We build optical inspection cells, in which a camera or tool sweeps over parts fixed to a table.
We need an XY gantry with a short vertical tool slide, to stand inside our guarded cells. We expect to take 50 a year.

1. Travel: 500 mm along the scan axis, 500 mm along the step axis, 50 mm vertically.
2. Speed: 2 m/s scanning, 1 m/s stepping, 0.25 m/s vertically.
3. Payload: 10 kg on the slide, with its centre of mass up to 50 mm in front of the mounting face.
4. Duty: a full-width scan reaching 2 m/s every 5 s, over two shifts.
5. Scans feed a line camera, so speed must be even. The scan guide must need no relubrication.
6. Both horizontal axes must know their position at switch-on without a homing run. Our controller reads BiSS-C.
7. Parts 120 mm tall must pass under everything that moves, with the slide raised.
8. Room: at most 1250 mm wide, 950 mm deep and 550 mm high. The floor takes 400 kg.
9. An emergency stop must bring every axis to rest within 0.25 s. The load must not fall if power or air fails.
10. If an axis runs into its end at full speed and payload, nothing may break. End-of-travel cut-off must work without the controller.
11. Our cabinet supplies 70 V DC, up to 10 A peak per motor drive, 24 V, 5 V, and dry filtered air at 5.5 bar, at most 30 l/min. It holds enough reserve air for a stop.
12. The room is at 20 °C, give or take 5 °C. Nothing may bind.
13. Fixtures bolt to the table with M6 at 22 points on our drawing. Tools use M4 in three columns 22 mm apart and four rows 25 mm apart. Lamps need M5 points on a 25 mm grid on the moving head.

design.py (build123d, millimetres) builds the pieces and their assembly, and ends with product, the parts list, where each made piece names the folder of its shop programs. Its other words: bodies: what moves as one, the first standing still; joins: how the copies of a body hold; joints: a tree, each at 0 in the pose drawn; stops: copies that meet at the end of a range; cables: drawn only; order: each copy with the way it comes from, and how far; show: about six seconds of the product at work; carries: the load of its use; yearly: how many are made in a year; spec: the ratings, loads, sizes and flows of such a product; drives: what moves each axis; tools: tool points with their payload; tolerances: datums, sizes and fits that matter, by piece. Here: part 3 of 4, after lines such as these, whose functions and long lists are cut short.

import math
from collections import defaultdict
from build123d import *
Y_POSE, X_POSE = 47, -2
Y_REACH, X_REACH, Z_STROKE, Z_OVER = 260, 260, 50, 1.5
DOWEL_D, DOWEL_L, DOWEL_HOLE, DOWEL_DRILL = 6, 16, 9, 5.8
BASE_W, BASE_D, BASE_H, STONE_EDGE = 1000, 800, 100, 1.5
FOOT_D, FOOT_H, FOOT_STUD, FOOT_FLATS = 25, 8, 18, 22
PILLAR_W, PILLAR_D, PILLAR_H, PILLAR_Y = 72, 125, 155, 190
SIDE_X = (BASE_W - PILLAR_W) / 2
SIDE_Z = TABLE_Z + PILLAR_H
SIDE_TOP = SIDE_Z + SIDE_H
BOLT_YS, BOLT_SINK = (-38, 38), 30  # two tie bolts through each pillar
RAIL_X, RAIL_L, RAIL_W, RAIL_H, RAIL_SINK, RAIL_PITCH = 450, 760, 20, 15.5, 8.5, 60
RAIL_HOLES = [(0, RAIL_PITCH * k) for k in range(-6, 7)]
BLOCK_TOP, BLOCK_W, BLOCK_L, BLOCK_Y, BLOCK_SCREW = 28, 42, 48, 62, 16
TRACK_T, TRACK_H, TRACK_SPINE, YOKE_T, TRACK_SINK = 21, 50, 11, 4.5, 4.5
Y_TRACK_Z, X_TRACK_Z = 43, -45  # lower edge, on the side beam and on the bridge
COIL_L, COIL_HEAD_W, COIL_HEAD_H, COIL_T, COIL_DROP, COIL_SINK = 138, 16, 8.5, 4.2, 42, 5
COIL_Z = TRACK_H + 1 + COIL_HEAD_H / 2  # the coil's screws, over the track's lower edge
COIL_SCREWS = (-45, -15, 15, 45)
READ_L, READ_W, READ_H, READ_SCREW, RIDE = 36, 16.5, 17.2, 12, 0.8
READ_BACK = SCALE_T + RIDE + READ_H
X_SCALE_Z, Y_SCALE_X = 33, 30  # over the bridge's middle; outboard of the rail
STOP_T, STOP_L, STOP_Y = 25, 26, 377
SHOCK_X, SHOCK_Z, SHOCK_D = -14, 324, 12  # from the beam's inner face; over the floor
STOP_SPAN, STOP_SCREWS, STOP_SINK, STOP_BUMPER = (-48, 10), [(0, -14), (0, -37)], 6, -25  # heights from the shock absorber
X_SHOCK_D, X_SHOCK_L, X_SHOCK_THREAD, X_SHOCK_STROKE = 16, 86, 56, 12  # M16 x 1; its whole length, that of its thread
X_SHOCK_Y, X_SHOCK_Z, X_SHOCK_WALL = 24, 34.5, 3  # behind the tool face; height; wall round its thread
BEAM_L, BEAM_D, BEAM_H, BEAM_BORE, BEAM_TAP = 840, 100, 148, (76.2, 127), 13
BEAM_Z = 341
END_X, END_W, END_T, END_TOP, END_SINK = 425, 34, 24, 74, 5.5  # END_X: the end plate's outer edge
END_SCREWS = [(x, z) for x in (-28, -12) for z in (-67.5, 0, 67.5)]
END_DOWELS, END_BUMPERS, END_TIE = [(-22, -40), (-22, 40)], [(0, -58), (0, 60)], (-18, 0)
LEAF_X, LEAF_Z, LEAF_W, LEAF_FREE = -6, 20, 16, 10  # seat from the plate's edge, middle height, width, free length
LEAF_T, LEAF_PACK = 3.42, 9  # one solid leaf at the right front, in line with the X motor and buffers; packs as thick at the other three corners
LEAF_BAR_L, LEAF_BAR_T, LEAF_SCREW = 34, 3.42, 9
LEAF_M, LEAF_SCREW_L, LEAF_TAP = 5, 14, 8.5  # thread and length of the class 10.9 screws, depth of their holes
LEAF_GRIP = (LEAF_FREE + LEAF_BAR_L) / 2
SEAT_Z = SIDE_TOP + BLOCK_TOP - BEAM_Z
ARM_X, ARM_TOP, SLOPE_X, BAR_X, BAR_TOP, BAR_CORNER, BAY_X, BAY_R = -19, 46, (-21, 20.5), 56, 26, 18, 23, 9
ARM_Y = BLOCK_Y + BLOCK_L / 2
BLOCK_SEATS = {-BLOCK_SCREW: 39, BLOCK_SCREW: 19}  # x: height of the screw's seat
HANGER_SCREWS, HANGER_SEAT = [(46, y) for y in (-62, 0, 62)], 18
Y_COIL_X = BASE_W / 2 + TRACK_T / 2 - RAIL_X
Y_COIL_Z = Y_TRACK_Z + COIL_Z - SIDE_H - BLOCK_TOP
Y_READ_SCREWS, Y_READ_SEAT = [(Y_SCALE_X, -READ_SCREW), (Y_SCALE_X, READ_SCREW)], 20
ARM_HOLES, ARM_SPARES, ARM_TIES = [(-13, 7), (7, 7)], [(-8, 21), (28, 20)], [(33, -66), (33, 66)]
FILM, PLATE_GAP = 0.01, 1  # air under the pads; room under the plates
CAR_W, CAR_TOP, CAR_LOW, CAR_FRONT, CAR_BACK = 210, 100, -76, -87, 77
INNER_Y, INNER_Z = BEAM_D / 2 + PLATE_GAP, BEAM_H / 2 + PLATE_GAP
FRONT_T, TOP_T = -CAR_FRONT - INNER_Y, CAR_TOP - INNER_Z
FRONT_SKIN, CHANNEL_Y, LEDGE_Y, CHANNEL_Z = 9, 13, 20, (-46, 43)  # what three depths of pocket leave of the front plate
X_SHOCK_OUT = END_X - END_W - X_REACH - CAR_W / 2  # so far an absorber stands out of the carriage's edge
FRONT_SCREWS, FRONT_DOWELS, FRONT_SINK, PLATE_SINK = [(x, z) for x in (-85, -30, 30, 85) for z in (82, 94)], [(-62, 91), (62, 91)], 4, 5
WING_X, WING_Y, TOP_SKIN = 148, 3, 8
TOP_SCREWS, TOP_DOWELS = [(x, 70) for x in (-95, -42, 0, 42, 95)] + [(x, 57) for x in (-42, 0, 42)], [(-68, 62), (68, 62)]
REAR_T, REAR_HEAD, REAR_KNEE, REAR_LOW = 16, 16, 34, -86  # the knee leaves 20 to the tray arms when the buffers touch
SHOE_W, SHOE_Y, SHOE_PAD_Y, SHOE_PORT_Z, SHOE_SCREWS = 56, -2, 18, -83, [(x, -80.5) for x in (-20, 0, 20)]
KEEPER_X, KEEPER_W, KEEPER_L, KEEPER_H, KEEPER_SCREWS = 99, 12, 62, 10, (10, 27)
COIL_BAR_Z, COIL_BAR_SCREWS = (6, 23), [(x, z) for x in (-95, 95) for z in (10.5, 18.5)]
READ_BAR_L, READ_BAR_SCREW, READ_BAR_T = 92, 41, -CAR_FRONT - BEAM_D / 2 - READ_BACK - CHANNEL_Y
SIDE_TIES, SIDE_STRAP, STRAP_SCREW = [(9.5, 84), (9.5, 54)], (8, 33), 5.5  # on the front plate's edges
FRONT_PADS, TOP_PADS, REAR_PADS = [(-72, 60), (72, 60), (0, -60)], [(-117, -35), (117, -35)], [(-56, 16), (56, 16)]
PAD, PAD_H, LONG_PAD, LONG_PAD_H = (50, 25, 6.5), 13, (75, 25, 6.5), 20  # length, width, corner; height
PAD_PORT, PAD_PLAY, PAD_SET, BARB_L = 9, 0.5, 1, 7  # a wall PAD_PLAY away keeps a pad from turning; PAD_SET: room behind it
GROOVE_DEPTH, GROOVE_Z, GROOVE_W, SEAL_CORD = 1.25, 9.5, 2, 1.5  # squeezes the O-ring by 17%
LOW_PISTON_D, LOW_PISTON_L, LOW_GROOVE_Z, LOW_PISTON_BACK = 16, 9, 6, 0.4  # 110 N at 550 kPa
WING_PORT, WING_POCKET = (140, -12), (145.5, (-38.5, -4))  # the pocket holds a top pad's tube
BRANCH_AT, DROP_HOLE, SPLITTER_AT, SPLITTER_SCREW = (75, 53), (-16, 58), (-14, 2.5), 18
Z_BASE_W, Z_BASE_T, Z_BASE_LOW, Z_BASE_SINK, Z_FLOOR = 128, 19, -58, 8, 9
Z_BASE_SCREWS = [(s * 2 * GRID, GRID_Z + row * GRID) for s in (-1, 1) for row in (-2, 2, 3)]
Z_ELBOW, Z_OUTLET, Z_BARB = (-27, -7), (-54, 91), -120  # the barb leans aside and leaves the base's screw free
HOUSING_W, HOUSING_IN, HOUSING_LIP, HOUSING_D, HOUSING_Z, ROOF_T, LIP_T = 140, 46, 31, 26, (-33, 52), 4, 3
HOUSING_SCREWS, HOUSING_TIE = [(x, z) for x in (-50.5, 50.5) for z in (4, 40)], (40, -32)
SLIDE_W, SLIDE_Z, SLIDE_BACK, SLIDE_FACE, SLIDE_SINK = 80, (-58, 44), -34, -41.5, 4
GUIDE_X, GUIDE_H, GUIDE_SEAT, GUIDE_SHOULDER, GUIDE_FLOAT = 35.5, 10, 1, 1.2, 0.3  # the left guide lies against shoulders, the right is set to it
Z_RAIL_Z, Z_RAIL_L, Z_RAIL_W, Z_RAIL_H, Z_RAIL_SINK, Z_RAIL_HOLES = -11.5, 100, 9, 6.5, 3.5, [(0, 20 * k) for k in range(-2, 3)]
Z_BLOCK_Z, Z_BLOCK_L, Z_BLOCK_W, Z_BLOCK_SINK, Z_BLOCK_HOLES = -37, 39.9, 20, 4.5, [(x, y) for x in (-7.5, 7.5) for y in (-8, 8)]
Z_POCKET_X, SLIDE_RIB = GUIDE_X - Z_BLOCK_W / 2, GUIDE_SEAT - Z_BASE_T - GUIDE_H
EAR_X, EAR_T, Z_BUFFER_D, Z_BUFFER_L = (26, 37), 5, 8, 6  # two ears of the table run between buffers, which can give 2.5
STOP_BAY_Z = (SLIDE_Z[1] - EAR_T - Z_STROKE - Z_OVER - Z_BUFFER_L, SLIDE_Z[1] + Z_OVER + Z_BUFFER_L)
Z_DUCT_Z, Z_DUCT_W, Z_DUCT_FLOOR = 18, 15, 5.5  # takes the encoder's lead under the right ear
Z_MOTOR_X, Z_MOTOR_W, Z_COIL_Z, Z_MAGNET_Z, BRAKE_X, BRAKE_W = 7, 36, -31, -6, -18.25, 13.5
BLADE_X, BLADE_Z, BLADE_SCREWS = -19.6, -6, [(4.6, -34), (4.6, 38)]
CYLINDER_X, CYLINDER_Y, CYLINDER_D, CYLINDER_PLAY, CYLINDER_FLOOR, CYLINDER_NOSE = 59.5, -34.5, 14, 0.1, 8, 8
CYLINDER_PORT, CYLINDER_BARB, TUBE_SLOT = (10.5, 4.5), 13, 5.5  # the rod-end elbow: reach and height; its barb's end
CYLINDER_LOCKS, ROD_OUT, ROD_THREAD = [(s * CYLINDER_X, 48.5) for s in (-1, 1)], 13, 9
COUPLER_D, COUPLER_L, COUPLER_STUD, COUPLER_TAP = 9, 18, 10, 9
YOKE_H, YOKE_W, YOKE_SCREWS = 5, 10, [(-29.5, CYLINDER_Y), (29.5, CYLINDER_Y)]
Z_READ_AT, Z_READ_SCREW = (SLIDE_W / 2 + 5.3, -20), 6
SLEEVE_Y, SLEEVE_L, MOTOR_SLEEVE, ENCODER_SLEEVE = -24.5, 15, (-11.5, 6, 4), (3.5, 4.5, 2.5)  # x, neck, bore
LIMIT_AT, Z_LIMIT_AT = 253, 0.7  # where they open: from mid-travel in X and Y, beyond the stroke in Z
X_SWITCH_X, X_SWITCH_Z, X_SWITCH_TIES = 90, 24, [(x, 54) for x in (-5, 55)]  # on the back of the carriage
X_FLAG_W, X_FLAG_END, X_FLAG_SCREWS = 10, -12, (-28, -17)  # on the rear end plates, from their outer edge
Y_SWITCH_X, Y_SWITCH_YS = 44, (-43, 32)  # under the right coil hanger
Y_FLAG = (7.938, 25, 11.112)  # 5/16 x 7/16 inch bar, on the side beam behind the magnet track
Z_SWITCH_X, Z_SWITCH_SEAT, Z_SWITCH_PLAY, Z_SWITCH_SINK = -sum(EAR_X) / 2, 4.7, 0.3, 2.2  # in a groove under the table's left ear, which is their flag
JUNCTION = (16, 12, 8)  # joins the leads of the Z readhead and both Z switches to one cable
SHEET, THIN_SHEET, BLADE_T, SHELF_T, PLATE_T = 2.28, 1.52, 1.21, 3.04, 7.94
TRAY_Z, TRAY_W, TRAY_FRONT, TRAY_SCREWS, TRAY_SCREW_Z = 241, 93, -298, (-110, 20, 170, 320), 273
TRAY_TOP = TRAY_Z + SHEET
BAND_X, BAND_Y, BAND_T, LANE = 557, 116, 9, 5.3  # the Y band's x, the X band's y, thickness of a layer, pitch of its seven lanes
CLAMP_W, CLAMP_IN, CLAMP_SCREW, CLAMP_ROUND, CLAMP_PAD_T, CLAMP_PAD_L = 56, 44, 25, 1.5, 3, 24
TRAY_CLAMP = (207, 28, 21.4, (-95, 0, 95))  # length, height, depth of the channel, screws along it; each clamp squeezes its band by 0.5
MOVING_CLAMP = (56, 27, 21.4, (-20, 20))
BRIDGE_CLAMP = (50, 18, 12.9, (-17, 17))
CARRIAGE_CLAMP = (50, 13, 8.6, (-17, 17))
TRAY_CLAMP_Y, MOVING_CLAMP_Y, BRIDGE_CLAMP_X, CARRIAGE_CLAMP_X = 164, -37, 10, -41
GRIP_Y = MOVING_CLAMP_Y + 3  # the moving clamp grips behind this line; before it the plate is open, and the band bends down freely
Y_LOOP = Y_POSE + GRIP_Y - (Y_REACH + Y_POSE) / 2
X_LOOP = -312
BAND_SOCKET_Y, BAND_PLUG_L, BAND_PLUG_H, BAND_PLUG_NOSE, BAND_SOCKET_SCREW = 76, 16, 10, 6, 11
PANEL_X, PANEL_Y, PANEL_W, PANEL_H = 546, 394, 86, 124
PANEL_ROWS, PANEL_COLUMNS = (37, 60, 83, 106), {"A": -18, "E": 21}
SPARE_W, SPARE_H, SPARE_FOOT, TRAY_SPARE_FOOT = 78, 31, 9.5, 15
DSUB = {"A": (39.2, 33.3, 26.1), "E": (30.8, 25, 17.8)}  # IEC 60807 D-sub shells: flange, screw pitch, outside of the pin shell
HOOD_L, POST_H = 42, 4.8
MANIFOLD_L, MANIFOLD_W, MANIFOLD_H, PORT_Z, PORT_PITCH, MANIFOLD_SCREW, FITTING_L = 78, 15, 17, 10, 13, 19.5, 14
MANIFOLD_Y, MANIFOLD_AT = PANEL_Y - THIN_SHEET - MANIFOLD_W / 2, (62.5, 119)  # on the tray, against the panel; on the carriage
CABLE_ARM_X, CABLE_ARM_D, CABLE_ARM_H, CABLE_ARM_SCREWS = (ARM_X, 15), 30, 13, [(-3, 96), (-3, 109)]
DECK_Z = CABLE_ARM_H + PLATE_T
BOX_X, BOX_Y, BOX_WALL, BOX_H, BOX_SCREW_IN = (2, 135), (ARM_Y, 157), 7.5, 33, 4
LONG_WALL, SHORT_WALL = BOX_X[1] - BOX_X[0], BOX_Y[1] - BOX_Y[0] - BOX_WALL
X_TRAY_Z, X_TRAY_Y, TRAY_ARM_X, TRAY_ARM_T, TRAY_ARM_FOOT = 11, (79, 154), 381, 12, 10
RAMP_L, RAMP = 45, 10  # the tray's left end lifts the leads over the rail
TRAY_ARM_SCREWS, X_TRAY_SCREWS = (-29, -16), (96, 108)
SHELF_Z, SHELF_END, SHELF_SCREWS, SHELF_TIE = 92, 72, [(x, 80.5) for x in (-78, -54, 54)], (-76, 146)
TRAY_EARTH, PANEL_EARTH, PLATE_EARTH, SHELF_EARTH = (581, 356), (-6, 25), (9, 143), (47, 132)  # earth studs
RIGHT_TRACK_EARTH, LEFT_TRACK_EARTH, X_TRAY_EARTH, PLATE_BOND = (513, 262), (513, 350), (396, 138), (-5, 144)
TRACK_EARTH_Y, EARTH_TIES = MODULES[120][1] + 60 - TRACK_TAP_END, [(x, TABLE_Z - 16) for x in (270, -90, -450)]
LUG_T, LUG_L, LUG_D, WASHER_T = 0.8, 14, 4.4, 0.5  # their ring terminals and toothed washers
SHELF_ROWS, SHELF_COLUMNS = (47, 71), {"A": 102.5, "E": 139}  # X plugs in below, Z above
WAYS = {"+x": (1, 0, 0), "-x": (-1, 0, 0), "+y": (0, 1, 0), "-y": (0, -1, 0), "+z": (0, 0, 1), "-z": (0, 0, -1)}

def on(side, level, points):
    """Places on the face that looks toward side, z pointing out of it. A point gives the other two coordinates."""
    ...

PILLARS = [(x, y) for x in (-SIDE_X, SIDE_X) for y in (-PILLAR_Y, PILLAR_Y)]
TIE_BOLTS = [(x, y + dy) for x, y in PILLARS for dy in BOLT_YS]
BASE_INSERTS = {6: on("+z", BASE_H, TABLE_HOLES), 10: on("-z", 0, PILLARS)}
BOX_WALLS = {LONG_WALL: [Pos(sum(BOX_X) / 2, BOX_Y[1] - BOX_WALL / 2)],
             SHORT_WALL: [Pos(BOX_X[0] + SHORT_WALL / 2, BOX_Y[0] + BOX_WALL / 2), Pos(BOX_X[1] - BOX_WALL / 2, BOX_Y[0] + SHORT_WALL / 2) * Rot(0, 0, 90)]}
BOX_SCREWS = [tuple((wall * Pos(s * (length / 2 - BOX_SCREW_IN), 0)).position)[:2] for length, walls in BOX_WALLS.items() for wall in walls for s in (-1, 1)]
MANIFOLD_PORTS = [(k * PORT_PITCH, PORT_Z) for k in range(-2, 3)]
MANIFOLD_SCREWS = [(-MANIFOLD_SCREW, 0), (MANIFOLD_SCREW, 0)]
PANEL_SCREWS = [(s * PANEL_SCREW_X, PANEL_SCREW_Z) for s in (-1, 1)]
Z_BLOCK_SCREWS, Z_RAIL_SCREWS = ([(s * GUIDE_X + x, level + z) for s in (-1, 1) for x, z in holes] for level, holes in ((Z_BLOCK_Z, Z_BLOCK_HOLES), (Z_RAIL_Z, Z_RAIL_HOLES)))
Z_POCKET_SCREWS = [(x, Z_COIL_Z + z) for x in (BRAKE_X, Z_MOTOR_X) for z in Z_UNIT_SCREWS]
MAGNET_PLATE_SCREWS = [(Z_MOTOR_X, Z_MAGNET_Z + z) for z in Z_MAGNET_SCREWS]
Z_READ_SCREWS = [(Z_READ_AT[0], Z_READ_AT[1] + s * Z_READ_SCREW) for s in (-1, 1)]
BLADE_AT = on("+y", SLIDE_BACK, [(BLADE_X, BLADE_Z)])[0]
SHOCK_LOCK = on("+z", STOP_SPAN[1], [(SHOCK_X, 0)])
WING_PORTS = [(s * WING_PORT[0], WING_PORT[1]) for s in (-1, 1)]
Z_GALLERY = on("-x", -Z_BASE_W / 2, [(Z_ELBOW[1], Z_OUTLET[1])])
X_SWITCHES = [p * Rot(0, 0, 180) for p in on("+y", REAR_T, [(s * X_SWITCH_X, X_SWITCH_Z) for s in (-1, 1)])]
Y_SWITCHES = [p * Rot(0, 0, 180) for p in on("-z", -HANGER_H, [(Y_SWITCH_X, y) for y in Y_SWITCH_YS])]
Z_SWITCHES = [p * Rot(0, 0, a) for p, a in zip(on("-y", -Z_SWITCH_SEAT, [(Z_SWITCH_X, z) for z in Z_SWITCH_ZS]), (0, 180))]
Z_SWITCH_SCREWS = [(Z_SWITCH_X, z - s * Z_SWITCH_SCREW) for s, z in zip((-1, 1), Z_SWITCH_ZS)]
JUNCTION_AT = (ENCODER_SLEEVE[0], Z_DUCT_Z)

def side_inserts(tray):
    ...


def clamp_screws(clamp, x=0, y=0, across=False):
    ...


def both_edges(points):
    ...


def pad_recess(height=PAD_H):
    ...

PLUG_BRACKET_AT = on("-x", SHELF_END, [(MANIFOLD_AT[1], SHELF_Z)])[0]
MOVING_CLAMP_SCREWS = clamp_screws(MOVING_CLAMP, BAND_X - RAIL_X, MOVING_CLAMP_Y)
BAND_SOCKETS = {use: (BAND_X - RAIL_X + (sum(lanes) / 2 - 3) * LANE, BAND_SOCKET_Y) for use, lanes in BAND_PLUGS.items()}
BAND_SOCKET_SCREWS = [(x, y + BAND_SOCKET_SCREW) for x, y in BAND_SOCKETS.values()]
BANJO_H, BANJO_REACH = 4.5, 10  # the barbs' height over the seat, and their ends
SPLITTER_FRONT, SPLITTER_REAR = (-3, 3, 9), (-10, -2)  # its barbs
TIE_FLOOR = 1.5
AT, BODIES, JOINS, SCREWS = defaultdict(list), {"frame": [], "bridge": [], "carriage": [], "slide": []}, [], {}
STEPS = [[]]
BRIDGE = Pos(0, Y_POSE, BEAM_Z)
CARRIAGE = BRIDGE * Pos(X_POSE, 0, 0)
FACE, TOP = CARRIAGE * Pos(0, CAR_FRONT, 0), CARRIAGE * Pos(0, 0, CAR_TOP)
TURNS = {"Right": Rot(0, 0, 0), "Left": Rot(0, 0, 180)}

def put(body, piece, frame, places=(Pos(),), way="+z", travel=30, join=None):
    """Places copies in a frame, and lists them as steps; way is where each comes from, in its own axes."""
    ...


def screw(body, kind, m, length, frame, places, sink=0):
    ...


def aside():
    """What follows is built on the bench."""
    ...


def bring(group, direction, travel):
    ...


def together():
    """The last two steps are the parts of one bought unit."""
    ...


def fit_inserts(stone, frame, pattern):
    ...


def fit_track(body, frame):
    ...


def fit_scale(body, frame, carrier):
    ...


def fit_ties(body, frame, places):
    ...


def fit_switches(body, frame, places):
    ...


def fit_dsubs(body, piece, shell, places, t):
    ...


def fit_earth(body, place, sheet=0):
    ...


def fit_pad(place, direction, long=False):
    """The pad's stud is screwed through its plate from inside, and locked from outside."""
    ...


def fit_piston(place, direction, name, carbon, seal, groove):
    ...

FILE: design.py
def build_frame():
    base = Pos(0, 0, FOOT_H)
    aside()
    put("frame", "Granite base", base)
    fit_inserts("Granite base-1", base, BASE_INSERTS)
    put("frame", "Granite pillar", base, on("+z", BASE_H, PILLARS))
    for hand, turn in TURNS.items():
        aside()
        beam, = put("frame", f"{hand} granite beam", turn * Pos(SIDE_X, 0, SIDE_Z))
        fit_inserts(beam, turn * Pos(SIDE_X, 0, SIDE_Z), side_inserts(hand == "Right"))
        bring(f"{hand.lower()} side beam", WAYS["+z"], 30)
    screw("frame", "Cap", 10, 240, base, on("-z", BOLT_SINK, TIE_BOLTS))
    put("frame", "Foot", base, BASE_INSERTS[10])
    bring("granite frame", WAYS["+z"], 30)
    for hand, turn in TURNS.items():
        rail = turn * Pos(RAIL_X, 0, SIDE_TOP)
        put("frame", "Profile rail", rail)
        blocks = put("bridge", "Rail block", Pos(0, Y_POSE) * rail, [Pos(0, -BLOCK_Y), Pos(0, BLOCK_Y)])
        together()
        screw("frame", "Cap", 5, 16, rail, on("+z", RAIL_H - RAIL_SINK, RAIL_HOLES), RAIL_SINK)
        STEPS[-1][-1]["aside"] = {name: [0, RAIL_PITCH / 2 - at.position.Y % RAIL_PITCH, 0] for name, at in zip(blocks, AT["Rail block"][-2:])}  # pushed between two holes
        fit_scale("frame", rail * Pos(Y_SCALE_X, 0) * Rot(0, 0, 90), f"{hand} granite beam-1")
        fit_track("frame", turn * Pos(BASE_W / 2, 0, SIDE_Z + Y_TRACK_Z) * Rot(0, 0, 90))
        side = 1 if hand == "Right" else -1
        fit_earth("frame", on("-z", SIDE_Z + Y_TRACK_Z, [(side * (RAIL_X + Y_COIL_X), TRACK_EARTH_Y)])[0] * Rot(0, 0, 90 * side))
        for s, outward, inward in ((-1, "-y", "+y"), (1, "+y", "-y")):
            stop = turn * Pos(SIDE_X - PILLAR_W / 2, s * STOP_Y, SHOCK_Z)
            put("frame", "Stop block", stop, way="-x")
            screw("frame", "Cap", 5, 30, stop, on("-x", STOP_SINK - STOP_T, STOP_SCREWS), STOP_SINK)
            put("frame", "Shock absorber", stop, on(outward, s * (Y_REACH + BEAM_D / 2 + END_T - STOP_Y), [(SHOCK_X, 0)]), travel=60)
            screw("frame", "Set", 4, 4, stop, SHOCK_LOCK)
            put("frame", "Buffer", stop, on(inward, -s * STOP_L / 2, [(SHOCK_X, STOP_BUMPER)]), travel=10)
    flags = [Pos(Y_SWITCH_X, y + s * (LIMIT_AT + Y_FLAG[1] / 2)) for s, y in zip((-1, 1), Y_SWITCH_YS)]
    put("frame", "Y limit flag", Pos(RAIL_X, 0, SIDE_TOP), flags, join=("Right granite beam-1", "glue"))  # with epoxy, like the scale's clamps
    put("frame", "Cable tie mount", Pos(), on("+y", BASE_D / 2, EARTH_TIES), travel=10, join=("Granite base-1", "glue"))


def build_carriage():
    body, rear, shoe = "carriage", CARRIAGE * Pos(0, INNER_Y, 0), CARRIAGE * Pos(0, 0, -INNER_Z)
    aside()
    put(body, "Carriage front plate", FACE)
    for x, z in FRONT_PADS:
        fit_pad(CARRIAGE * on("-y", -BEAM_D / 2 - FILM, [(x, z)])[0] * Rot(0, 0, 180 * (x >= 0)), WAYS["+y"], long=z < 0)
    put(body, "X coil bar", FACE * Pos(0, CHANNEL_Y, 0), way="+y")
    screw(body, "Cap", 3, 12, FACE, on("-y", 6, COIL_BAR_SCREWS))
    fit_coil(body, CARRIAGE * Pos(0, -(BEAM_D + TRACK_T) / 2, X_TRACK_Z + COIL_Z) * TURNS["Left"])
    bar = FACE * Pos(0, CHANNEL_Y, X_SCALE_Z)
    put(body, "X readhead bar", bar, way="+y")
    screw(body, "Cap", 3, 12, bar, on("+y", READ_BAR_T, [(-READ_BAR_SCREW, 0), (READ_BAR_SCREW, 0)]))
    put(body, "Encoder readhead", bar, on("-y", READ_BAR_T, [(0, 0)]), "-z")
    screw(body, "Cap", 3, 12, bar, on("-y", 0, [(-READ_SCREW, 0), (READ_SCREW, 0)]))
    for s, inward in ((-1, "+x"), (1, "-x")):
        put(body, "X shock absorber, thread lock", FACE, on(inward, s * (CAR_W / 2 + X_SHOCK_OUT), [(X_SHOCK_Y, X_SHOCK_Z)]), "-z", X_SHOCK_L)
    put(body, "Dowel", FACE, on("+y", FRONT_T - DOWEL_L / 2, FRONT_DOWELS), join=("Carriage front plate-1", "press"))
    aside()
    put(body, "Carriage top plate", TOP)
    for x, y in TOP_PADS:
        fit_pad(CARRIAGE * Pos(x, y, BEAM_H / 2 + FILM) * Rot(0, 0, 180 * (x > 0)), WAYS["-z"])
    put(body, "Banjo elbow", TOP, [p * Rot(0, 0, a) for p, a in zip(on("-z", pad_recess() - TOP_T, WING_PORTS), (0, 180))], travel=15)
    splitter = TOP * Pos(*SPLITTER_AT, -TOP_SKIN)
    put(body, "Air splitter", splitter, way="-z")
    screw(body, "Button", 3, 16, splitter, on("-z", -9, [(-SPLITTER_SCREW, 0), (SPLITTER_SCREW, 0)]))
    put(body, "Dowel", TOP, on("-z", DOWEL_L / 2 - TOP_T, TOP_DOWELS), join=("Carriage top plate-1", "press"))
    bring("top plate", WAYS["+y"], 30)
    screw(body, "Cap", 4, 40, FACE, on("-y", FRONT_SINK, FRONT_SCREWS))
    aside()
    put(body, "Carriage rear plate", rear)
    for place in on("+y", BEAM_D / 2 + FILM, REAR_PADS):
        fit_piston(CARRIAGE * place, WAYS["-y"], "Preload piston", "Porous carbon", "Piston O-ring", GROOVE_Z)
    put(body, "Banjo tee", rear, on("+y", REAR_T, REAR_PADS), travel=8)
    fit_switches(body, rear, X_SWITCHES)
    put(body, "Cable tie mount", rear, [p * Rot(0, 0, 90) for p in on("+y", REAR_T, X_SWITCH_TIES)], travel=15, join=("Carriage rear plate-1", "glue"))
    put(body, "Carriage bottom plate", shoe, way="-y")
    screw(body, "Cap", 4, 20, rear, on("+y", REAR_T - PLATE_SINK, SHOE_SCREWS))
    fit_piston(CARRIAGE * on("-z", -BEAM_H / 2 - FILM, [(0, SHOE_PAD_Y)])[0], WAYS["+z"], "Bottom piston", "Porous carbon disc", "Bottom piston O-ring", LOW_GROOVE_Z)
    put(body, "Pad barb", CARRIAGE, on("+x", SHOE_W / 2, [(SHOE_PAD_Y, SHOE_PORT_Z)]), travel=6)
    bring("rear plate", WAYS["-z"], 30)
    screw(body, "Cap", 4, 30, TOP, on("+z", -PLATE_SINK, TOP_SCREWS))
    put(body, "Keeper bar", FACE, [Pos(s * KEEPER_X, 0, CAR_LOW) for s in (-1, 1)], "-z")
    screw(body, "Cap", 4, 12, FACE, on("-z", CAR_LOW - KEEPER_H + PLATE_SINK, [(s * KEEPER_X, y) for s in (-1, 1) for y in KEEPER_SCREWS]))
    put(body, "Banjo elbow", TOP, [p * Rot(0, 0, 90) for p in on("+z", 0, WING_PORTS)], travel=8)
    put(body, "Air branch", TOP * Pos(*BRANCH_AT))
    screw(body, "Cap", 3, 12, TOP, on("+z", 7, [BRANCH_AT]))
    fit_ties(body, FACE, both_edges(SIDE_TIES))
    straps = [p * Rot(0, 0, a) for p, a in zip(both_edges([SIDE_STRAP]), (180, 0))]
    put(body, "Shield strap", FACE, straps, travel=8)
    screw(body, "Button", 3, 6, FACE, [p * Pos(0, s * STRAP_SCREW, BLADE_T) for p in straps for s in (-1, 1)])
    bring("carriage", WAYS["+x"], BEAM_L / 2 + WING_X + 10)


def fit_coil(body, coil):
    put(body, "Linear motor coil", coil, way="-y")
    screw(body, "Cap", 3, 16, coil, on("-y", COIL_SINK - COIL_HEAD_W / 2, [(x, 0) for x in COIL_SCREWS]))


def build_bridge_end(hand):
    body, frame = "bridge", BRIDGE * TURNS[hand]
    end, seat, ys = frame * Pos(RAIL_X, 0, SEAT_Z), END_X + LEAF_X, (-BLOCK_Y, BLOCK_Y)
    for s, side, piece in ((-1, "-y", "End plate"), (1, "+y", "Mirrored end plate")):
        plate = frame * Pos(END_X, s * BLOCK_Y, 0)
        put(body, "Dowel", plate, on(side, -s * (END_T + DOWEL_L) / 2, END_DOWELS), join=("Bridge beam-1", "press"))
        put(body, piece, plate, way=side)
        screw(body, "Cap", 5, 30, plate, on(side, s * (END_T / 2 - END_SINK), END_SCREWS))
        if plate.position.Y < Y_POSE:
            put(body, "Buffer", plate, on("-x", -END_W, END_BUMPERS), travel=10)
        else:
            flag = plate * on(side, s * END_T / 2, [(0, X_SWITCH_Z)])[0]
            put(body, "X limit flag", flag, travel=10)
            screw(body, "Cap", 3, 6, flag, on("+z", THIN_SHEET, [(x, 0) for x in X_FLAG_SCREWS]))
            if hand == "Right":
                fit_ties(body, plate, [Pos(*END_TIE, END_TOP) * Rot(0, 0, 90)])
    aside()
    carriage, = put(body, "Y carriage", end)
    for y in ys:
        piece, count = ("Flexure leaf", 1) if hand == "Right" and y < 0 else ("Flexure pack leaf", LEAF_PACK)
        for k in range(count):
            put(body, piece, frame, on("-x", seat + LEAF_T * (1 - k / count), [(y, LEAF_Z)]), travel=10)
    for side, level, z in (("-x", seat, LEAF_Z + LEAF_GRIP), ("+x", seat + LEAF_T, LEAF_Z - LEAF_GRIP)):
        bars = on(side, level, [(y, z) for y in ys])
        put(body, "Flexure clamp bar", frame, bars, travel=10)
        screw(body, "Countersunk", LEAF_M, LEAF_SCREW_L, frame, [p * Pos(0, s * LEAF_SCREW, LEAF_BAR_T) for p in bars for s in (-1, 1)])
        if side == "-x":
            bring(f"{hand.lower()} Y carriage", WAYS["+x" if hand == "Right" else "-x"], 30)
    spacer = end * Pos(Y_SCALE_X, 0, READ_BACK - BLOCK_TOP) * Rot(0, 0, 90)
    put(body, "Y readhead spacer", spacer, way="-z")
    put(body, "Encoder readhead", spacer, way="-z")
    screw(body, "Cap", 3, 35, end, on("+z", Y_READ_SEAT, Y_READ_SCREWS))
    put(body, "Y coil hanger", end, way="-z")
    screw(body, "Cap", 5, 25, end, on("+z", HANGER_SEAT, HANGER_SCREWS))
    if hand == "Right":
        fit_switches(body, end, Y_SWITCHES)
    fit_coil(body, end * Pos(Y_COIL_X, 0, Y_COIL_Z) * Rot(0, 0, 90))
    fit_ties(body, end, on("+z", BAR_TOP, [ARM_TIES[hand == "Right"]]))
    if hand == "Right":
        put(body, "Cable tie mount", end, on("-y", ARM_Y - BLOCK_L, [ARM_SPARES[0]]), travel=10, join=(carriage, "glue"))


def build_bridge():
    body, tray = "bridge", BRIDGE * Pos(0, 0, X_TRAY_Z)
    aside()
    put(body, "Bridge beam", BRIDGE)
    fit_scale(body, BRIDGE * on("-y", -BEAM_D / 2, [(0, X_SCALE_Z)])[0], "Bridge beam-1")
    fit_track(body, BRIDGE * Pos(0, -BEAM_D / 2, X_TRACK_Z))
    build_carriage()
    for hand in TURNS:
        build_bridge_end(hand)
    put(body, "Tray arm", BRIDGE, [Pos(s * TRAY_ARM_X, BEAM_D / 2, 0) for s in (-1, 1)], "+y")
    screw(body, "Cap", 4, 20, BRIDGE, on("+y", BEAM_D / 2 + TRAY_ARM_FOOT, [(s * TRAY_ARM_X, z) for s in (-1, 1) for z in TRAY_ARM_SCREWS]))
    aside()
    put(body, "X cable tray", tray)
    fit_earth(body, tray * Pos(*X_TRAY_EARTH, SHEET), SHEET)
    bring("bridge tray", WAYS["+y"], 80)
    screw(body, "Button", 4, 8, tray, on("+z", SHEET, [(s * TRAY_ARM_X, y) for s in (-1, 1) for y in X_TRAY_SCREWS]))
    put(body, "Bridge band clamp", tray * Pos(BRIDGE_CLAMP_X, BAND_Y, SHEET) * Rot(0, 0, 90))
    screw(body, "Cap", 3, 8, tray, on("-z", 0, clamp_screws(BRIDGE_CLAMP, BRIDGE_CLAMP_X, BAND_Y, across=True)))
    bring("bridge", WAYS["+z"], 120)
    for x, seat in BLOCK_SEATS.items():
        screw(body, "Cap", 5, seat + 6, BRIDGE, on("+z", SEAT_Z + seat, [(s * (RAIL_X + x), y) for s in (-1, 1) for y in (-BLOCK_Y, BLOCK_Y)]))


def build_tray():
    body, manifold = "frame", Pos(PANEL_X, MANIFOLD_Y, TRAY_TOP + THIN_SHEET)
    panel, = on("-y", PANEL_Y, [(PANEL_X, TRAY_TOP)])
    aside()
    put(body, "Y cable tray", Pos(BASE_W / 2, 0, TRAY_Z))
    fit_earth(body, Pos(*TRAY_EARTH, TRAY_TOP) * Rot(0, 0, -90), SHEET)
    fit_earth(body, Pos(*RIGHT_TRACK_EARTH, TRAY_TOP) * Rot(0, 0, 90), SHEET)
    fit_earth(body, on("-z", TRAY_Z, [LEFT_TRACK_EARTH])[0] * TURNS["Left"], SHEET)
    bring("tray", WAYS["+x"], 30)
    screw(body, "Button", 4, 8, Pos(), on("+x", BASE_W / 2 + SHEET, [(y, TRAY_SCREW_Z) for y in TRAY_SCREWS]))
    fit_padded_clamp(body, "Tray band clamp", TRAY_CLAMP, Pos(BAND_X, TRAY_CLAMP_Y, TRAY_TOP), (-88, 0, 88))
    screw(body, "Cap", 3, 8, Pos(), on("-z", TRAY_Z, clamp_screws(TRAY_CLAMP, BAND_X, TRAY_CLAMP_Y)))
    aside()
    put(body, "Connector panel", panel)
    fit_earth(body, panel * Pos(*PANEL_EARTH, THIN_SHEET), THIN_SHEET)
    aside()
    put(body, "Air manifold", manifold)
    put(body, "Push-in fitting", manifold, on("-y", -MANIFOLD_W / 2, MANIFOLD_PORTS), travel=8)
    bring("tray manifold", WAYS["-y"], 70)
    screw(body, "Cap", 3, 8, manifold, on("+y", MANIFOLD_W / 2 + THIN_SHEET, PANEL_SCREWS))
    put(body, "Push-in fitting", manifold, on("+y", MANIFOLD_W / 2, MANIFOLD_PORTS), travel=8)
    for shell, x in PANEL_COLUMNS.items():
        fit_dsubs(body, CONNECTORS[shell] + " connector", shell, [panel * Pos(x, y, THIN_SHEET) * Rot(0, 180, 0) for y in PANEL_ROWS], THIN_SHEET)
    bring("connector panel", WAYS["+y"], 60)
    put(body, "Tray user bracket", on("-y", MANIFOLD_Y + TRAY_SPARE_FOOT, [(PANEL_X, TRAY_Z)])[0] * TURNS["Left"], way="+y")
    screw(body, "Cap", 3, 10, manifold, on("-z", -SHEET - 2 * THIN_SHEET, MANIFOLD_SCREWS))


def fit_padded_clamp(body, piece, sizes, frame, pads):
    aside()
    clamp, = put(body, piece, frame)
    put(body, "Clamp pad", frame, on("-z", sizes[2], [(0, y) for y in pads]), join=(clamp, "glue"))
    bring(piece.lower(), WAYS["+z"], 30)


def build_cable_box():
    body, end = "bridge", BRIDGE * Pos(RAIL_X, 0, SEAT_Z)
    deck = end * Pos(0, 0, DECK_Z)
    put(body, "Cable arm", end * Pos(0, ARM_Y, 0), way="+y")
    screw(body, "Cap", 4, 40, end, on("+y", ARM_Y + CABLE_ARM_D, ARM_HOLES))
    aside()
    put(body, "Cable plate", end * Pos(0, 0, CABLE_ARM_H))
    fit_padded_clamp(body, "Moving band clamp", MOVING_CLAMP, deck * Pos(BAND_X - RAIL_X, MOVING_CLAMP_Y), (GRIP_Y - MOVING_CLAMP_Y + CLAMP_PAD_L / 2,))
    screw(body, "Cap", 3, 14, deck, on("-z", -PLATE_T, MOVING_CLAMP_SCREWS))
    for use, at in BAND_SOCKETS.items():
        put(body, f"{use} band socket", deck * Pos(*at))
        put(body, f"{use} band plug", deck * Pos(*at))
        together()
    screw(body, "Cap", 3, 12, deck, on("-z", -PLATE_T, BAND_SOCKET_SCREWS))
    bring("cable plate", WAYS["+z"], 40)
    screw(body, "Countersunk", 4, 16, deck, on("+z", 0, CABLE_ARM_SCREWS))
    fit_earth(body, deck * Pos(*PLATE_EARTH))
    fit_earth(body, deck * Pos(*PLATE_BOND) * TURNS["Left"])
    put(body, "Long box wall", deck, BOX_WALLS[LONG_WALL])
    put(body, "Short box wall", deck, BOX_WALLS[SHORT_WALL])
    put(body, "Box lid", deck * Pos(0, 0, BOX_H))
    screw(body, "Cap", 3, 40, deck, on("+z", BOX_H + SHEET, BOX_SCREWS))


def fit_shelf_row(z):
    for shell, y in SHELF_COLUMNS.items():
        fit_dsubs("carriage", CONNECTORS[shell] + " connector", shell, [CARRIAGE * p for p in on("+x", SHELF_END - THIN_SHEET, [(y, z)])], THIN_SHEET)


def build_shelf():
    body, shelf = "carriage", CARRIAGE * Pos(0, 0, SHELF_Z)
    manifold = shelf * Pos(*MANIFOLD_AT, SHELF_T) * Rot(0, 0, 90)
    aside()
    put(body, "Carriage shelf", shelf)
    fit_earth(body, shelf * on("-z", 0, [SHELF_EARTH])[0] * TURNS["Left"], SHELF_T)
    put(body, "Air manifold", manifold)
    put(body, "Plug bracket", CARRIAGE * PLUG_BRACKET_AT, way="+y")
    screw(body, "Cap", 3, 10, manifold, on("-z", -SHELF_T - THIN_SHEET, MANIFOLD_SCREWS), 60)
    put(body, "User connector bracket", manifold * on("+y", -SPARE_FOOT, [(0, MANIFOLD_H)])[0] * TURNS["Left"], way="+y")
    screw(body, "Cap", 3, 8, manifold, on("+z", MANIFOLD_H + THIN_SHEET, MANIFOLD_SCREWS))
    ports = [MANIFOLD_PORTS[k] for k in CARRIAGE_PORTS]
    put(body, "Push-in fitting", manifold, on("+y", MANIFOLD_W / 2, ports), travel=8)
    put(body, "Small push-in fitting", manifold, on("-y", -MANIFOLD_W / 2, ports), travel=8)
    put(body, "Cable tie mount", shelf * Pos(*SHELF_TIE, SHELF_T) * Rot(0, 0, 90), join=("Carriage shelf-1", "glue"))
    fit_shelf_row(SHELF_ROWS[0])
    bring("shelf", WAYS["+y"], 30)
    put(body, "Toothed washer", CARRIAGE, on("+y", CAR_BACK + SHELF_T, SHELF_SCREWS), travel=10)  # they earth the carriage
    screw(body, "Button", 4, 10, CARRIAGE, on("+y", CAR_BACK + SHELF_T + WASHER_T, SHELF_SCREWS))
    fit_shelf_row(SHELF_ROWS[1])  # it covers one of the shelf's screws
    put(body, "Carriage band clamp", shelf * on("-z", 0, [(CARRIAGE_CLAMP_X, BAND_Y)])[0] * Rot(0, 0, 90), travel=15)
    screw(body, "Button", 3, 8, shelf, on("+z", SHELF_T, clamp_screws(CARRIAGE_CLAMP, CARRIAGE_CLAMP_X, BAND_Y, across=True)))

def build_z_slide():
    body, cylinders = "carriage", [(s * CYLINDER_X, CYLINDER_Y) for s in (-1, 1)]
    aside()
    put(body, "Z base", FACE)
    screw(body, "Set", 5, 5, FACE, Z_GALLERY)  # a plug, sealed by its thread lock
    put(body, "Push-in elbow", FACE * Pos(*Z_ELBOW, CAR_TOP) * Rot(0, 0, 45), travel=8)
    put(body, "Banjo corner", FACE, on("-y", -Z_BASE_T, [Z_OUTLET]), travel=8)
    put(body, "Z motor coil", FACE * Pos(Z_MOTOR_X, -Z_FLOOR, Z_COIL_Z), way="-y")
    put(body, "Z brake", FACE * Pos(BRAKE_X, -Z_FLOOR, Z_COIL_Z), way="-y")
    screw(body, "Cap", 3, 10, FACE, on("+y", -PLATE_SINK, Z_POCKET_SCREWS))
    put(body, "Z limit switch", FACE, Z_SWITCHES, travel=20)
    screw(body, "Button", 3, 6, FACE, on("+y", -Z_SWITCH_SINK, Z_SWITCH_SCREWS))
    put(body, "Z junction connector", FACE, on("-y", -Z_DUCT_FLOOR, [JUNCTION_AT]), travel=20)
    screw(body, "Button", 3, 8, FACE, on("+y", -Z_SWITCH_SINK, [JUNCTION_AT]))
    for side, level in zip(("+z", "-z"), STOP_BAY_Z):
        put(body, "Z buffer", FACE, on(side, level, [(s * sum(EAR_X) / 2, (GUIDE_SEAT - Z_BASE_T - Z_FLOOR) / 2) for s in (-1, 1)]), travel=10, join=("Z base-1", "glue"))
    aside()
    put("slide", "Z table", FACE)
    put("slide", "Z magnet plate", FACE * Pos(Z_MOTOR_X, SLIDE_BACK, Z_MAGNET_Z), way="+y")
    screw("slide", "Cap", 3, 8, FACE, on("-y", SLIDE_FACE + SLIDE_SINK, MAGNET_PLATE_SCREWS))
    put("slide", "Brake fin", FACE * BLADE_AT)
    screw("slide", "Button", 3, 6, FACE * BLADE_AT, on("+z", BLADE_T, BLADE_SCREWS))
    put("slide", "Z encoder scale", FACE * on("+x", SLIDE_W / 2, [(-35.5, 5)])[0] * Rot(0, 0, 90), travel=5, join=("Z table-1", "glue"))
    for s in (-1, 1):
        put("slide", "Z rail", FACE, on("+y", SLIDE_RIB, [(s * GUIDE_X, Z_RAIL_Z)]))
        put(body, "Z rail block", FACE, on("+y", SLIDE_RIB, [(s * GUIDE_X, Z_BLOCK_Z)]))
        together()
    screw("slide", "Cap", 3, 8, FACE, on("+y", SLIDE_RIB + Z_RAIL_H - Z_RAIL_SINK, [p for p in Z_RAIL_SCREWS if p[1] >= Z_RAIL_Z]), Z_RAIL_SINK)
    screw("slide", "Cap", 3, 8, FACE, on("+y", SLIDE_RIB + Z_RAIL_H - Z_RAIL_SINK, [p for p in Z_RAIL_SCREWS if p[1] < Z_RAIL_Z]), Z_RAIL_SINK)
    STEPS[-1][-1]["aside"] = {f"Z rail block-{k}": [0, 0, Z_STROKE] for k in (1, 2)}  # pushed off the lower holes
    bring("Z table", WAYS["-y"], 30)
    screw(body, "Cap", 3, 16, FACE, on("+y", -Z_BLOCK_SINK, Z_BLOCK_SCREWS))
    aside()
    put(body, "Z housing", FACE * Pos(0, -Z_BASE_T, 0))
    put(body, "Z encoder readhead", FACE * Pos(Z_READ_AT[0], LIP_T - HOUSING_D - Z_BASE_T, Z_READ_AT[1]), way="+y")
    screw(body, "Countersunk", 3, 8, FACE, on("-y", -Z_BASE_T - HOUSING_D, Z_READ_SCREWS))
    for place in on("+z", HOUSING_Z[0] + CYLINDER_FLOOR, cylinders):
        put(body, "Balance cylinder barrel", FACE * place, travel=100)
        put("slide", "Balance cylinder rod", FACE * place)
        together()
    screw(body, "Set", 3, 3, FACE, on("-y", CYLINDER_Y - (CYLINDER_D - CYLINDER_PLAY) / 2 - 3, CYLINDER_LOCKS))  # on the top caps; the load seats the barrels
    put(body, "Cable tie mount", FACE * Pos(*HOUSING_TIE, HOUSING_Z[1]), travel=10, join=("Z housing-1", "glue"))
    for piece, (x, *_) in (("Motor cable sleeve", MOTOR_SLEEVE), ("Encoder cable sleeve", ENCODER_SLEEVE)):
        put(body, piece, FACE * Pos(x, SLEEVE_Y, HOUSING_Z[1]), travel=10, join=("Z housing-1", "snap"))
    bring("Z housing", WAYS["-y"], 40)
    screw(body, "Cap", 3, 20, FACE, on("+y", -PLATE_SINK, HOUSING_SCREWS))
    put("slide", "Lock nut", FACE, on("+z", SLIDE_Z[0] + COUPLER_L, cylinders), "-z", 12)
    put("slide", "Rod coupler", FACE, on("+z", SLIDE_Z[0], cylinders), "-z", 12)
    put("slide", "Z yoke", FACE * Pos(0, 0, SLIDE_Z[0]), way="-z", travel=15)
    screw("slide", "Cap", 3, 10, FACE, on("-z", SLIDE_Z[0] - YOKE_H, YOKE_SCREWS))
    put("slide", "Dome nut", FACE, on("-z", SLIDE_Z[0] - YOKE_H, cylinders), travel=10)  # with thread lock
    bring("Z slide", WAYS["-y"], 40)
    screw(body, "Cap", 5, 20, FACE, on("-y", Z_BASE_SINK - Z_BASE_T, Z_BASE_SCREWS))
    for shell, y in SHELF_COLUMNS.items():
        plugs = [p * Rot(0, 180, 0) for p in on("+x", SHELF_END + POST_H, [(y, z) for z in SHELF_ROWS])]
        put(body, CONNECTORS[shell] + " plug", CARRIAGE, plugs, "-z", 12)
        screw(body, "Cap", 3, 6, CARRIAGE, [p * ear for p in plugs for ear in on("-z", -3, [(s * DSUB[shell][1] / 2, 0) for s in (-1, 1)])], HOOD_L)


CONNECTORS, CARRIAGE_PORTS = {"A": "Motor", "E": "Encoder"}, (1, 2, 4)  # the ports of bearing air and balance air, and a spare
build_frame()
build_tray()
build_bridge()
build_cable_box()
build_shelf()
build_z_slide()


# ======== Cables and tubes

def run(body, frame, corners, r):
    """Points and directions along straight legs, with bends of radius r at the corners."""
    p = [(frame * Pos(*c)).position for c in corners]
    ways = [(b - a).normalized() for a, b in zip(p, p[1:])]
    marks = [(p[0], ways[0])]
    for corner, a, b in zip(p[1:], ways, ways[1:]):
        half = math.radians(a.get_angle(b)) / 2
        marks.append((corner - a * r * math.tan(half), a))
        if half > math.radians(25):
            marks.append((corner + (b - a).normalized() * r * (1 / math.cos(half) - 1), (a + b).normalized()))
        marks.append((corner + b * r * math.tan(half), b))
    marks.append((p[-1], ways[-1]))
    return [[body, [round(v, 2) for v in at], [round(v, 3) for v in way]] for k, (at, way) in enumerate(marks) if not k or (at - marks[k - 1][0]).length > 0.05]


LAYERS = (TRAY_TOP + BAND_T / 2 + 0.1, TRAY_TOP + 1.5 * BAND_T + 0.9)  # the band's outer and inner layer in the tray
DECK = SEAT_Z + DECK_Z
DECK_LAYERS = (DECK + 1.5 * BAND_T + 0.9, DECK + BAND_T / 2 + 0.1)  # and on the cable plate
LEAD_Z = X_TRAY_Z + SHEET + 2.2  # the left motor's leads lie on the bridge's tray, under the X band
X_RUNS = (LEAD_Z + 2.2 + BAND_T / 2, SHELF_Z - BAND_T / 2 - 0.1)
BAND_START, BAND_BOX, BAND_END = 283, 57, -14  # where the jacket begins in the tray, its inner layer ends, and the outer ends on the carriage
BAND_STEP, HUMP_X = 8, (412, 402)  # the outer layer rises into the box; where it comes down onto the bridge's tray
POWER, SIGNAL, TUBE, FINE_TUBE, FINE, SWITCH_LEAD = 4.2, 4, 4, 3, 2.5, 2  # diameters


def lane(k):
    return BAND_X + (k - 3) * LANE, BAND_Y + (k - 3) * LANE


def y_loop(k, layer):
    x, low, high = lane(k)[0], LAYERS[layer] - BEAM_Z, DECK_LAYERS[layer]
    r, start = (high - low) / 2, Y_LOOP - Y_POSE
    return (run("frame", Pos(), [(x, BAND_START, LAYERS[layer]), (x, 110, LAYERS[layer])], r)
            + run("bridge", BRIDGE, [(x, start, low), (x, start - r, low), (x, start - r, high), (x, BAND_BOX, high)], r))


def to_carriage(k):
    """The outer layer goes on through the box, down onto the bridge's tray, and round the X loop."""
    (x, y), z, (low, high) = lane(k), DECK_LAYERS[0] + BAND_STEP, X_RUNS
    r, bend = (high - low) / 2, 3 * BAND_T + 1
    return (y_loop(k, 0)[:-1] + run("bridge", BRIDGE, [(x, 0, z - BAND_STEP), (x, 34, z - BAND_STEP), (x, 49, z), (x, BAND_BOX, z)], bend)
            + run("bridge", BRIDGE, [(x, BAND_BOX, z), (x, y, z), (RAIL_X, y, z)], bend + k * LANE)[1:]
            + run("bridge", BRIDGE, [(RAIL_X, y, z), (HUMP_X[0], y, z), (HUMP_X[1], y, low), (-30, y, low)], bend)[1:]
            + run("carriage", CARRIAGE, [(X_LOOP, y, low), (X_LOOP - r, y, low), (X_LOOP - r, y, high), (BAND_END, y, high)], r))


def from_panel(shell, row, k, layer):
    x, z = PANEL_X + PANEL_COLUMNS[shell], TRAY_TOP + PANEL_ROWS[row]
    nose = PANEL_Y - THIN_SHEET - HOOD_L + 2
    return run("frame", Pos(), [(x, nose, z), (x, nose - 14, z), (lane(k)[0], BAND_START + 24, LAYERS[layer]), (lane(k)[0], BAND_START, LAYERS[layer])], 14)[:-1]


def from_manifold(k):
    x, z, mouth = PANEL_X + MANIFOLD_PORTS[k][0], TRAY_TOP + THIN_SHEET + PORT_Z, MANIFOLD_Y - MANIFOLD_W / 2 - 3
    return run("frame", Pos(), [(x, mouth, z), (x, mouth - 22, z), (lane(k)[0], BAND_START + 42, LAYERS[0]), (lane(k)[0], BAND_START, LAYERS[0])], 25)[:-1]


def cable(d, finish, *runs):
    return {"d": d, "finish": finish, "through": [point for part in runs for point in part]}


def harness():
    grey, black, jacket = "grey plastic", "black plastic", "#b9b9b6 plastic"
    lines = [cable(BAND_T, jacket, way) for k in range(7) for way in (to_carriage(k), y_loop(k, 1))]
    coil_x, coil_z, read_x, read_z, z = RAIL_X + Y_COIL_X, SEAT_Z + Y_COIL_Z, RAIL_X + Y_SCALE_X, SEAT_Z - 15, DECK_LAYERS[1]
    ramp_x, ramp_z = -BEAM_L / 2 - RAMP_L - 5, LEAD_Z + (RAMP_L + 5) * math.tan(math.radians(RAMP))

    def panel_lead(d, shell, row, k, corners):
        x = lane(k)[0]
        lines.append(cable(d, grey, from_panel(shell, row, k, 1), y_loop(k, 1), run("bridge", BRIDGE, [(x, BAND_BOX, z), (x, BAND_SOCKET_Y - BAND_PLUG_L, z)], 14)[1:]))
        lines.append(cable(d, grey, run("bridge", BRIDGE, [(x, BAND_SOCKET_Y + BAND_PLUG_L, z), *corners], 14)))

    # The Y motors and their thermistors; the right one's leads drop through the cable plate, the left one's cross on the bridge's tray
    for k, d, offset in ((0, POWER, 0), (1, FINE, 5)):
        x, y, end = lane(k)[0], 109, coil_x + offset
        panel_lead(d, "A", 2, k, [(x, y, z), (end, y, coil_z), (end, COIL_L / 2, coil_z)])
        x, y, end = lane(k + 2)[0], 118 + offset, -coil_x - offset
        panel_lead(d, "A", 3, k + 2, [(x, y, z), (HUMP_X[0] + 15, y, z), (HUMP_X[1] + 10, y, LEAD_Z), (-BEAM_L / 2, y, LEAD_Z), (ramp_x, y, ramp_z), (end, y, coil_z), (end, COIL_L / 2, coil_z)])
    # The Y encoders
    x, y = lane(4)[0], 110
    panel_lead(SIGNAL, "E", 2, 4, [(x, y, z), (x, y, coil_z + 1), (coil_x, y - 10, coil_z + 6), (read_x, y - 14, coil_z + 2), (read_x, 60, read_z), (read_x, READ_L / 2, read_z)])
    x, y = lane(5)[0], 130
    panel_lead(SIGNAL, "E", 3, 5, [(x, y, z), (HUMP_X[0] + 15, y, z), (HUMP_X[1] + 10, y, LEAD_Z), (-BEAM_L / 2, y, LEAD_Z), (-read_x, y, ramp_z + 3),
                                   (-read_x, 108, ramp_z + 8), (-read_x, 80, read_z), (-read_x, READ_L / 2, read_z)])
    # Protective earth, from the tray's stud to the bridge, and from the panel's to the carriage, which its air film insulates
    x, (tx, ty), (px, py), barrel = lane(6)[0], TRAY_EARTH, PLATE_EARTH, WASHER_T + LUG_D / 2 + 0.1
    lines.append(cable(FINE, "green and yellow plastic",
                       run("frame", Pos(), [(tx, ty + 3 - LUG_L, TRAY_TOP + barrel), (tx, 318, TRAY_TOP + barrel), (tx, 305, LAYERS[1]), (x, BAND_START + 8, LAYERS[1]), (x, BAND_START, LAYERS[1])], 10)[:-1],
                       y_loop(6, 1), run("bridge", BRIDGE, [(x, BAND_BOX, z), (x, py, z), (RAIL_X + 40, py, DECK + barrel), (RAIL_X + px + LUG_L - 3, py, DECK + barrel)], 14)[1:]))
    (x, y), (px, pz), (sx, sy), high = lane(4), PANEL_EARTH, SHELF_EARTH, X_RUNS[1]
    lines.append(cable(FINE, "green and yellow plastic",
                       run("frame", Pos(), [(PANEL_X + px + LUG_L - 3, PANEL_Y - THIN_SHEET - barrel, TRAY_TOP + pz), (x, PANEL_Y - THIN_SHEET - barrel, TRAY_TOP + pz),
                                            (x, 350, TRAY_TOP + pz), (x, 322, LAYERS[0]), (x, BAND_START, LAYERS[0])], 8)[:-1],
                       to_carriage(4), run("carriage", CARRIAGE, [(BAND_END, y, high), (12, y, high), (26, sy, SHELF_Z - barrel), (sx + 3 - LUG_L, sy, SHELF_Z - barrel)], 10)[1:]))
    # It goes on to the bridge's tray and to both Y tracks, which the granite insulates; the left one's wire runs behind the base
    (px, py), (tx, ty), low = PLATE_BOND, X_TRAY_EARTH, X_TRAY_Z + SHEET + barrel
    (rx, ry), (lx, ly), under, rear, crimp = RIGHT_TRACK_EARTH, LEFT_TRACK_EARTH, SIDE_Z + Y_TRACK_Z - barrel, BASE_D / 2 + TIE_FLOOR + FINE / 2 + 0.1, LUG_L - 3
    (first, tied), (last, _) = EARTH_TIES[0], EARTH_TIES[-1]
    lines += [cable(FINE, "green and yellow plastic", way) for way in (
        run("bridge", BRIDGE, [(RAIL_X + px - crimp, py, DECK + barrel), (RAIL_X + px - 22, py, DECK + barrel), (tx + 22, ty, low), (tx + crimp, ty, low)], 8),
        run("frame", Pos(), [(rx, ry + crimp, TRAY_TOP + barrel), (rx, ry + 24, TRAY_TOP + barrel), (coil_x, TRACK_EARTH_Y - 24, under), (coil_x, TRACK_EARTH_Y - crimp, under)], 10),
        run("frame", Pos(), [(lx - crimp, ly, TRAY_Z - barrel), (lx - 35, ly, TRAY_Z - barrel), (lx - 45, rear, TRAY_Z - barrel), (first + 20, rear, tied), (last - 30, rear, tied),
                             (-coil_x, rear, under), (-coil_x, TRACK_EARTH_Y + crimp, under)], 15))]
    # The X and Z lines end in the shelf's connectors
    z, hoods = X_RUNS[1], SHELF_END - THIN_SHEET - HOOD_L + 2
    for k, (shell, row, d) in {0: ("A", 0, POWER), 1: ("A", 1, POWER), 5: ("E", 0, SIGNAL), 6: ("E", 1, SIGNAL)}.items():
        y, end = lane(k)[1], (SHELF_COLUMNS[shell], SHELF_ROWS[row])
        corners = [(BAND_END, y, z), (6 * row - 2, y, z), (hoods - 26 + 14 * row, *end), (hoods, *end)]
        lines.append(cable(d, grey, from_panel(shell, row, k, 0), to_carriage(k), run("carriage", CARRIAGE, corners, 3.05 * d)[1:]))
    # From their plugs the leads of X motor and X encoder run behind the rear plate, and over the beam inside the top plate
    plugs, row, slot, behind = SHELF_END + POST_H + HOOD_L - 2, SHELF_ROWS[0], -(BEAM_D + TRACK_T) / 2, CAR_BACK + 0.5
    for shell, d, level, corners in (("A", POWER, 40, [(45, behind, 40), (14, 90, 40), (14, 90, 86), (12, -64.5, 86), (12, -64.5, 54), (39, slot, 40),
                                                       (39, slot, X_TRACK_Z + COIL_Z + COIL_HEAD_H / 2)]),
                                     ("E", SIGNAL, 55, [(50, behind, 55), (24, 88, 54), (24, 88, 80), (24, 4, 80), (5, -26, 82.1), (5, -55, 82.1), (5, -55, 57.5),
                                                        (33, -55, 57.5), (33, -55, X_SCALE_Z), (READ_L / 2, -55, X_SCALE_Z)])):
        y, turn = SHELF_COLUMNS[shell], plugs + 3.1 * d
        lines.append(cable(d, grey, run("carriage", CARRIAGE, [(plugs, y, row), (turn, y, row), (turn, behind, level), *corners], 3.05 * d)))
    # Bearing air and balance air, from manifold to manifold
    level, ports = SHELF_Z + SHELF_T + PORT_Z, [MANIFOLD_AT[1] + MANIFOLD_PORTS[k][0] for k in CARRIAGE_PORTS]
    inlet, outlet = (MANIFOLD_AT[0] + s * (MANIFOLD_W / 2 + 3) for s in (-1, 1))
    for k, y in enumerate(ports[:2], 2):
        lines.append(cable(TUBE, grey, from_manifold(k), to_carriage(k), run("carriage", CARRIAGE, [(BAND_END, lane(k)[1], z), (2, lane(k)[1], z), (26, y, level), (inlet, y, level)], 15)[1:]))
    # Air on the carriage
    (bx, by), top, (sx, sy), bay = BRANCH_AT, CAR_TOP + 5, SPLITTER_AT, CAR_TOP - TOP_SKIN - 5
    wing, pads, barb = (WING_PORT[1] + BANJO_REACH, CAR_TOP + BANJO_H), -BEAM_D / 2 - PAD_PORT, PAD[0] / 2 + BARB_L
    (px, pz), (_, low_pad), (rx, rz), back = FRONT_PADS[1], FRONT_PADS[2], REAR_PADS[1], INNER_Y + REAR_T + BANJO_H
    lower, left, right = (sx + x for x in SPLITTER_FRONT)
    elbow, shoe = (Z_ELBOW[0], CAR_FRONT + Z_ELBOW[1], CAR_TOP + 9.5), SHOE_W / 2 + BARB_L
    tubes = [[(outlet, ports[0], level), (bx + 38, ports[0], level), (bx + 38, by + 5, top), (bx + 20, by + 5, top)],  # manifold to branch
             [(bx + 20, by - 5, top), (bx + 42, by - 5, top), (WING_PORT[0], 10, wing[1]), (WING_PORT[0], *wing)],  # right top pad
             [(bx - 20, by - 5, top), (-bx - 42, by - 5, top), (-WING_PORT[0], 10, wing[1]), (-WING_PORT[0], *wing)],  # left top pad
             [(bx - 20, by + 5, top), (*DROP_HOLE, top + 2), (*DROP_HOLE, bay), (DROP_HOLE[0], sy + 11, bay)],  # down to the splitter
             [(left, sy - 11, bay), (left, pads, bay), (left, pads, pz), (barb - px, pads, pz)],  # upper left pad
             [(right, sy - 11, bay), (right, pads, bay), (right, pads, pz), (px - barb, pads, pz)],  # upper right pad
             [(lower, sy - 11, bay), (lower, -55, bay), (lower, -55, 52), (-36, -59, 25), (-65, -76, 25), (-79, -76, 25), (-79, -76, low_pad + 4), (-52, pads, low_pad),
              (-LONG_PAD[0] / 2 - BARB_L, pads, low_pad)],  # lower pad
             [(sx - 10, sy + 11, bay), (sx - 10, 80, bay), (sx - 10, 80, 54), (-rx - 22, back - 2, 46), (-rx - 22, back - 2, rz), (-rx - BANJO_REACH, back, rz)],  # preload pistons
             [(BANJO_REACH - rx, back, rz), (rx - BANJO_REACH, back, rz)],
             [(rx + BANJO_REACH, back, rz), (rx + 22, back, rz), (rx + 22, back, 0), (shoe + 11, back, -50), (shoe + 11, back, SHOE_PORT_Z), (shoe + 11, SHOE_PAD_Y, SHOE_PORT_Z),
              (shoe, SHOE_PAD_Y, SHOE_PORT_Z)],  # bottom piston
             [(outlet, ports[1], level), (122, ports[1], level), (122, 30, elbow[2]), (elbow[0] + 60, elbow[1] + 60, elbow[2]), (elbow[0] + 6, elbow[1] + 6, elbow[2])]]  # balance air
    (tx, ty), under, port = TOP_PADS[1], INNER_Z + pad_recess() - BANJO_H, BEAM_H / 2 + PAD_PORT
    tubes += [[(s * (WING_PORT[0] - BANJO_REACH), WING_PORT[1], under), (s * (tx - barb - 10), WING_PORT[1], under), (s * (tx - barb - 10), ty, port), (s * (tx - barb), ty, port)]
              for s in (-1, 1)]  # under the top plate, to its pads
    lines += [cable(FINE_TUBE, black, run("carriage", CARRIAGE, corners, 3.1 * FINE_TUBE)) for corners in tubes]
    # Balance air goes down the slots behind the cylinders to their rod ends
    (ox, oz), face, lean = Z_OUTLET, -Z_BASE_T - BANJO_H, Vector(1, 0).rotate(Axis.Z, Z_BARB)
    y, rod_end = CYLINDER_Y + CYLINDER_PORT[0], HOUSING_Z[0] + CYLINDER_FLOOR + CYLINDER_BARB
    for corners in ([*((ox + k * lean.X, face, oz + k * lean.Y) for k in (BANJO_REACH, 14)), (-CYLINDER_X, y, HOUSING_Z[1] + 8), (-CYLINDER_X, y, rod_end)],
                    [(ox + BANJO_REACH, face, oz), (ox + 16, face, oz), (ox + 32, CYLINDER_Y, oz), (20, CYLINDER_Y, oz), (CYLINDER_X, y, oz), (CYLINDER_X, y, rod_end)]):
        lines.append(cable(FINE_TUBE, black, run("carriage", FACE, corners, 3.1 * FINE_TUBE)))
    # The Z slide's own leads, from their plugs over the top plate
    row, y, coil_top, duct = SHELF_ROWS[1], CAR_FRONT + SLEEVE_Y, Z_COIL_Z + 24, CAR_FRONT - Z_DUCT_FLOOR - 1.5
    (mx, *_), (ex, *_), ya, ye, edge = MOTOR_SLEEVE, ENCODER_SLEEVE, SHELF_COLUMNS["A"], SHELF_COLUMNS["E"], Z_READ_AT[0] - 2
    lines += [cable(SIGNAL, black, run("carriage", CARRIAGE, [(plugs, ya, row), (plugs + 12.6, ya, row), (plugs + 12.6, ya, 111), (plugs + 12.6, 22, 114), (60, -30, 103), (mx, -85, 106), (mx, y, 106), (mx, y, 30),
                                                             (0, y + 6, 5), (0, y + 6, coil_top)], 12.5)),
              cable(FINE, black, run("carriage", CARRIAGE, [(plugs, ye, row), (plugs + 8, ye, row), (plugs + 8, ye, 94), (plugs + 17, ya + 8, 111), (plugs + 17, 20, 114), (64, -33, 103), (ex, -82, 103), (ex, y, 103),
                                                           (ex, y, 42), (ex, duct - 4, 29), (ex, duct - 4, Z_DUCT_Z + JUNCTION[1] / 2)], 7.6)),
              cable(FINE, black, run("carriage", CARRIAGE, [(ex + JUNCTION[0] / 2, duct, Z_DUCT_Z), (edge, duct, Z_DUCT_Z), (edge, y - 12.5, Z_DUCT_Z), (edge, y - 12.5, Z_READ_AT[1] + 10.25)], 7.6)),
              cable(FINE, black, run("carriage", CARRIAGE, [(BRAKE_X, y + 11, coil_top), (BRAKE_X, y + 11, 6), (10, y + 11, 6), (10, y + 11, coil_top)], 8))]  # brake, joined to the motor's cable
    return lines
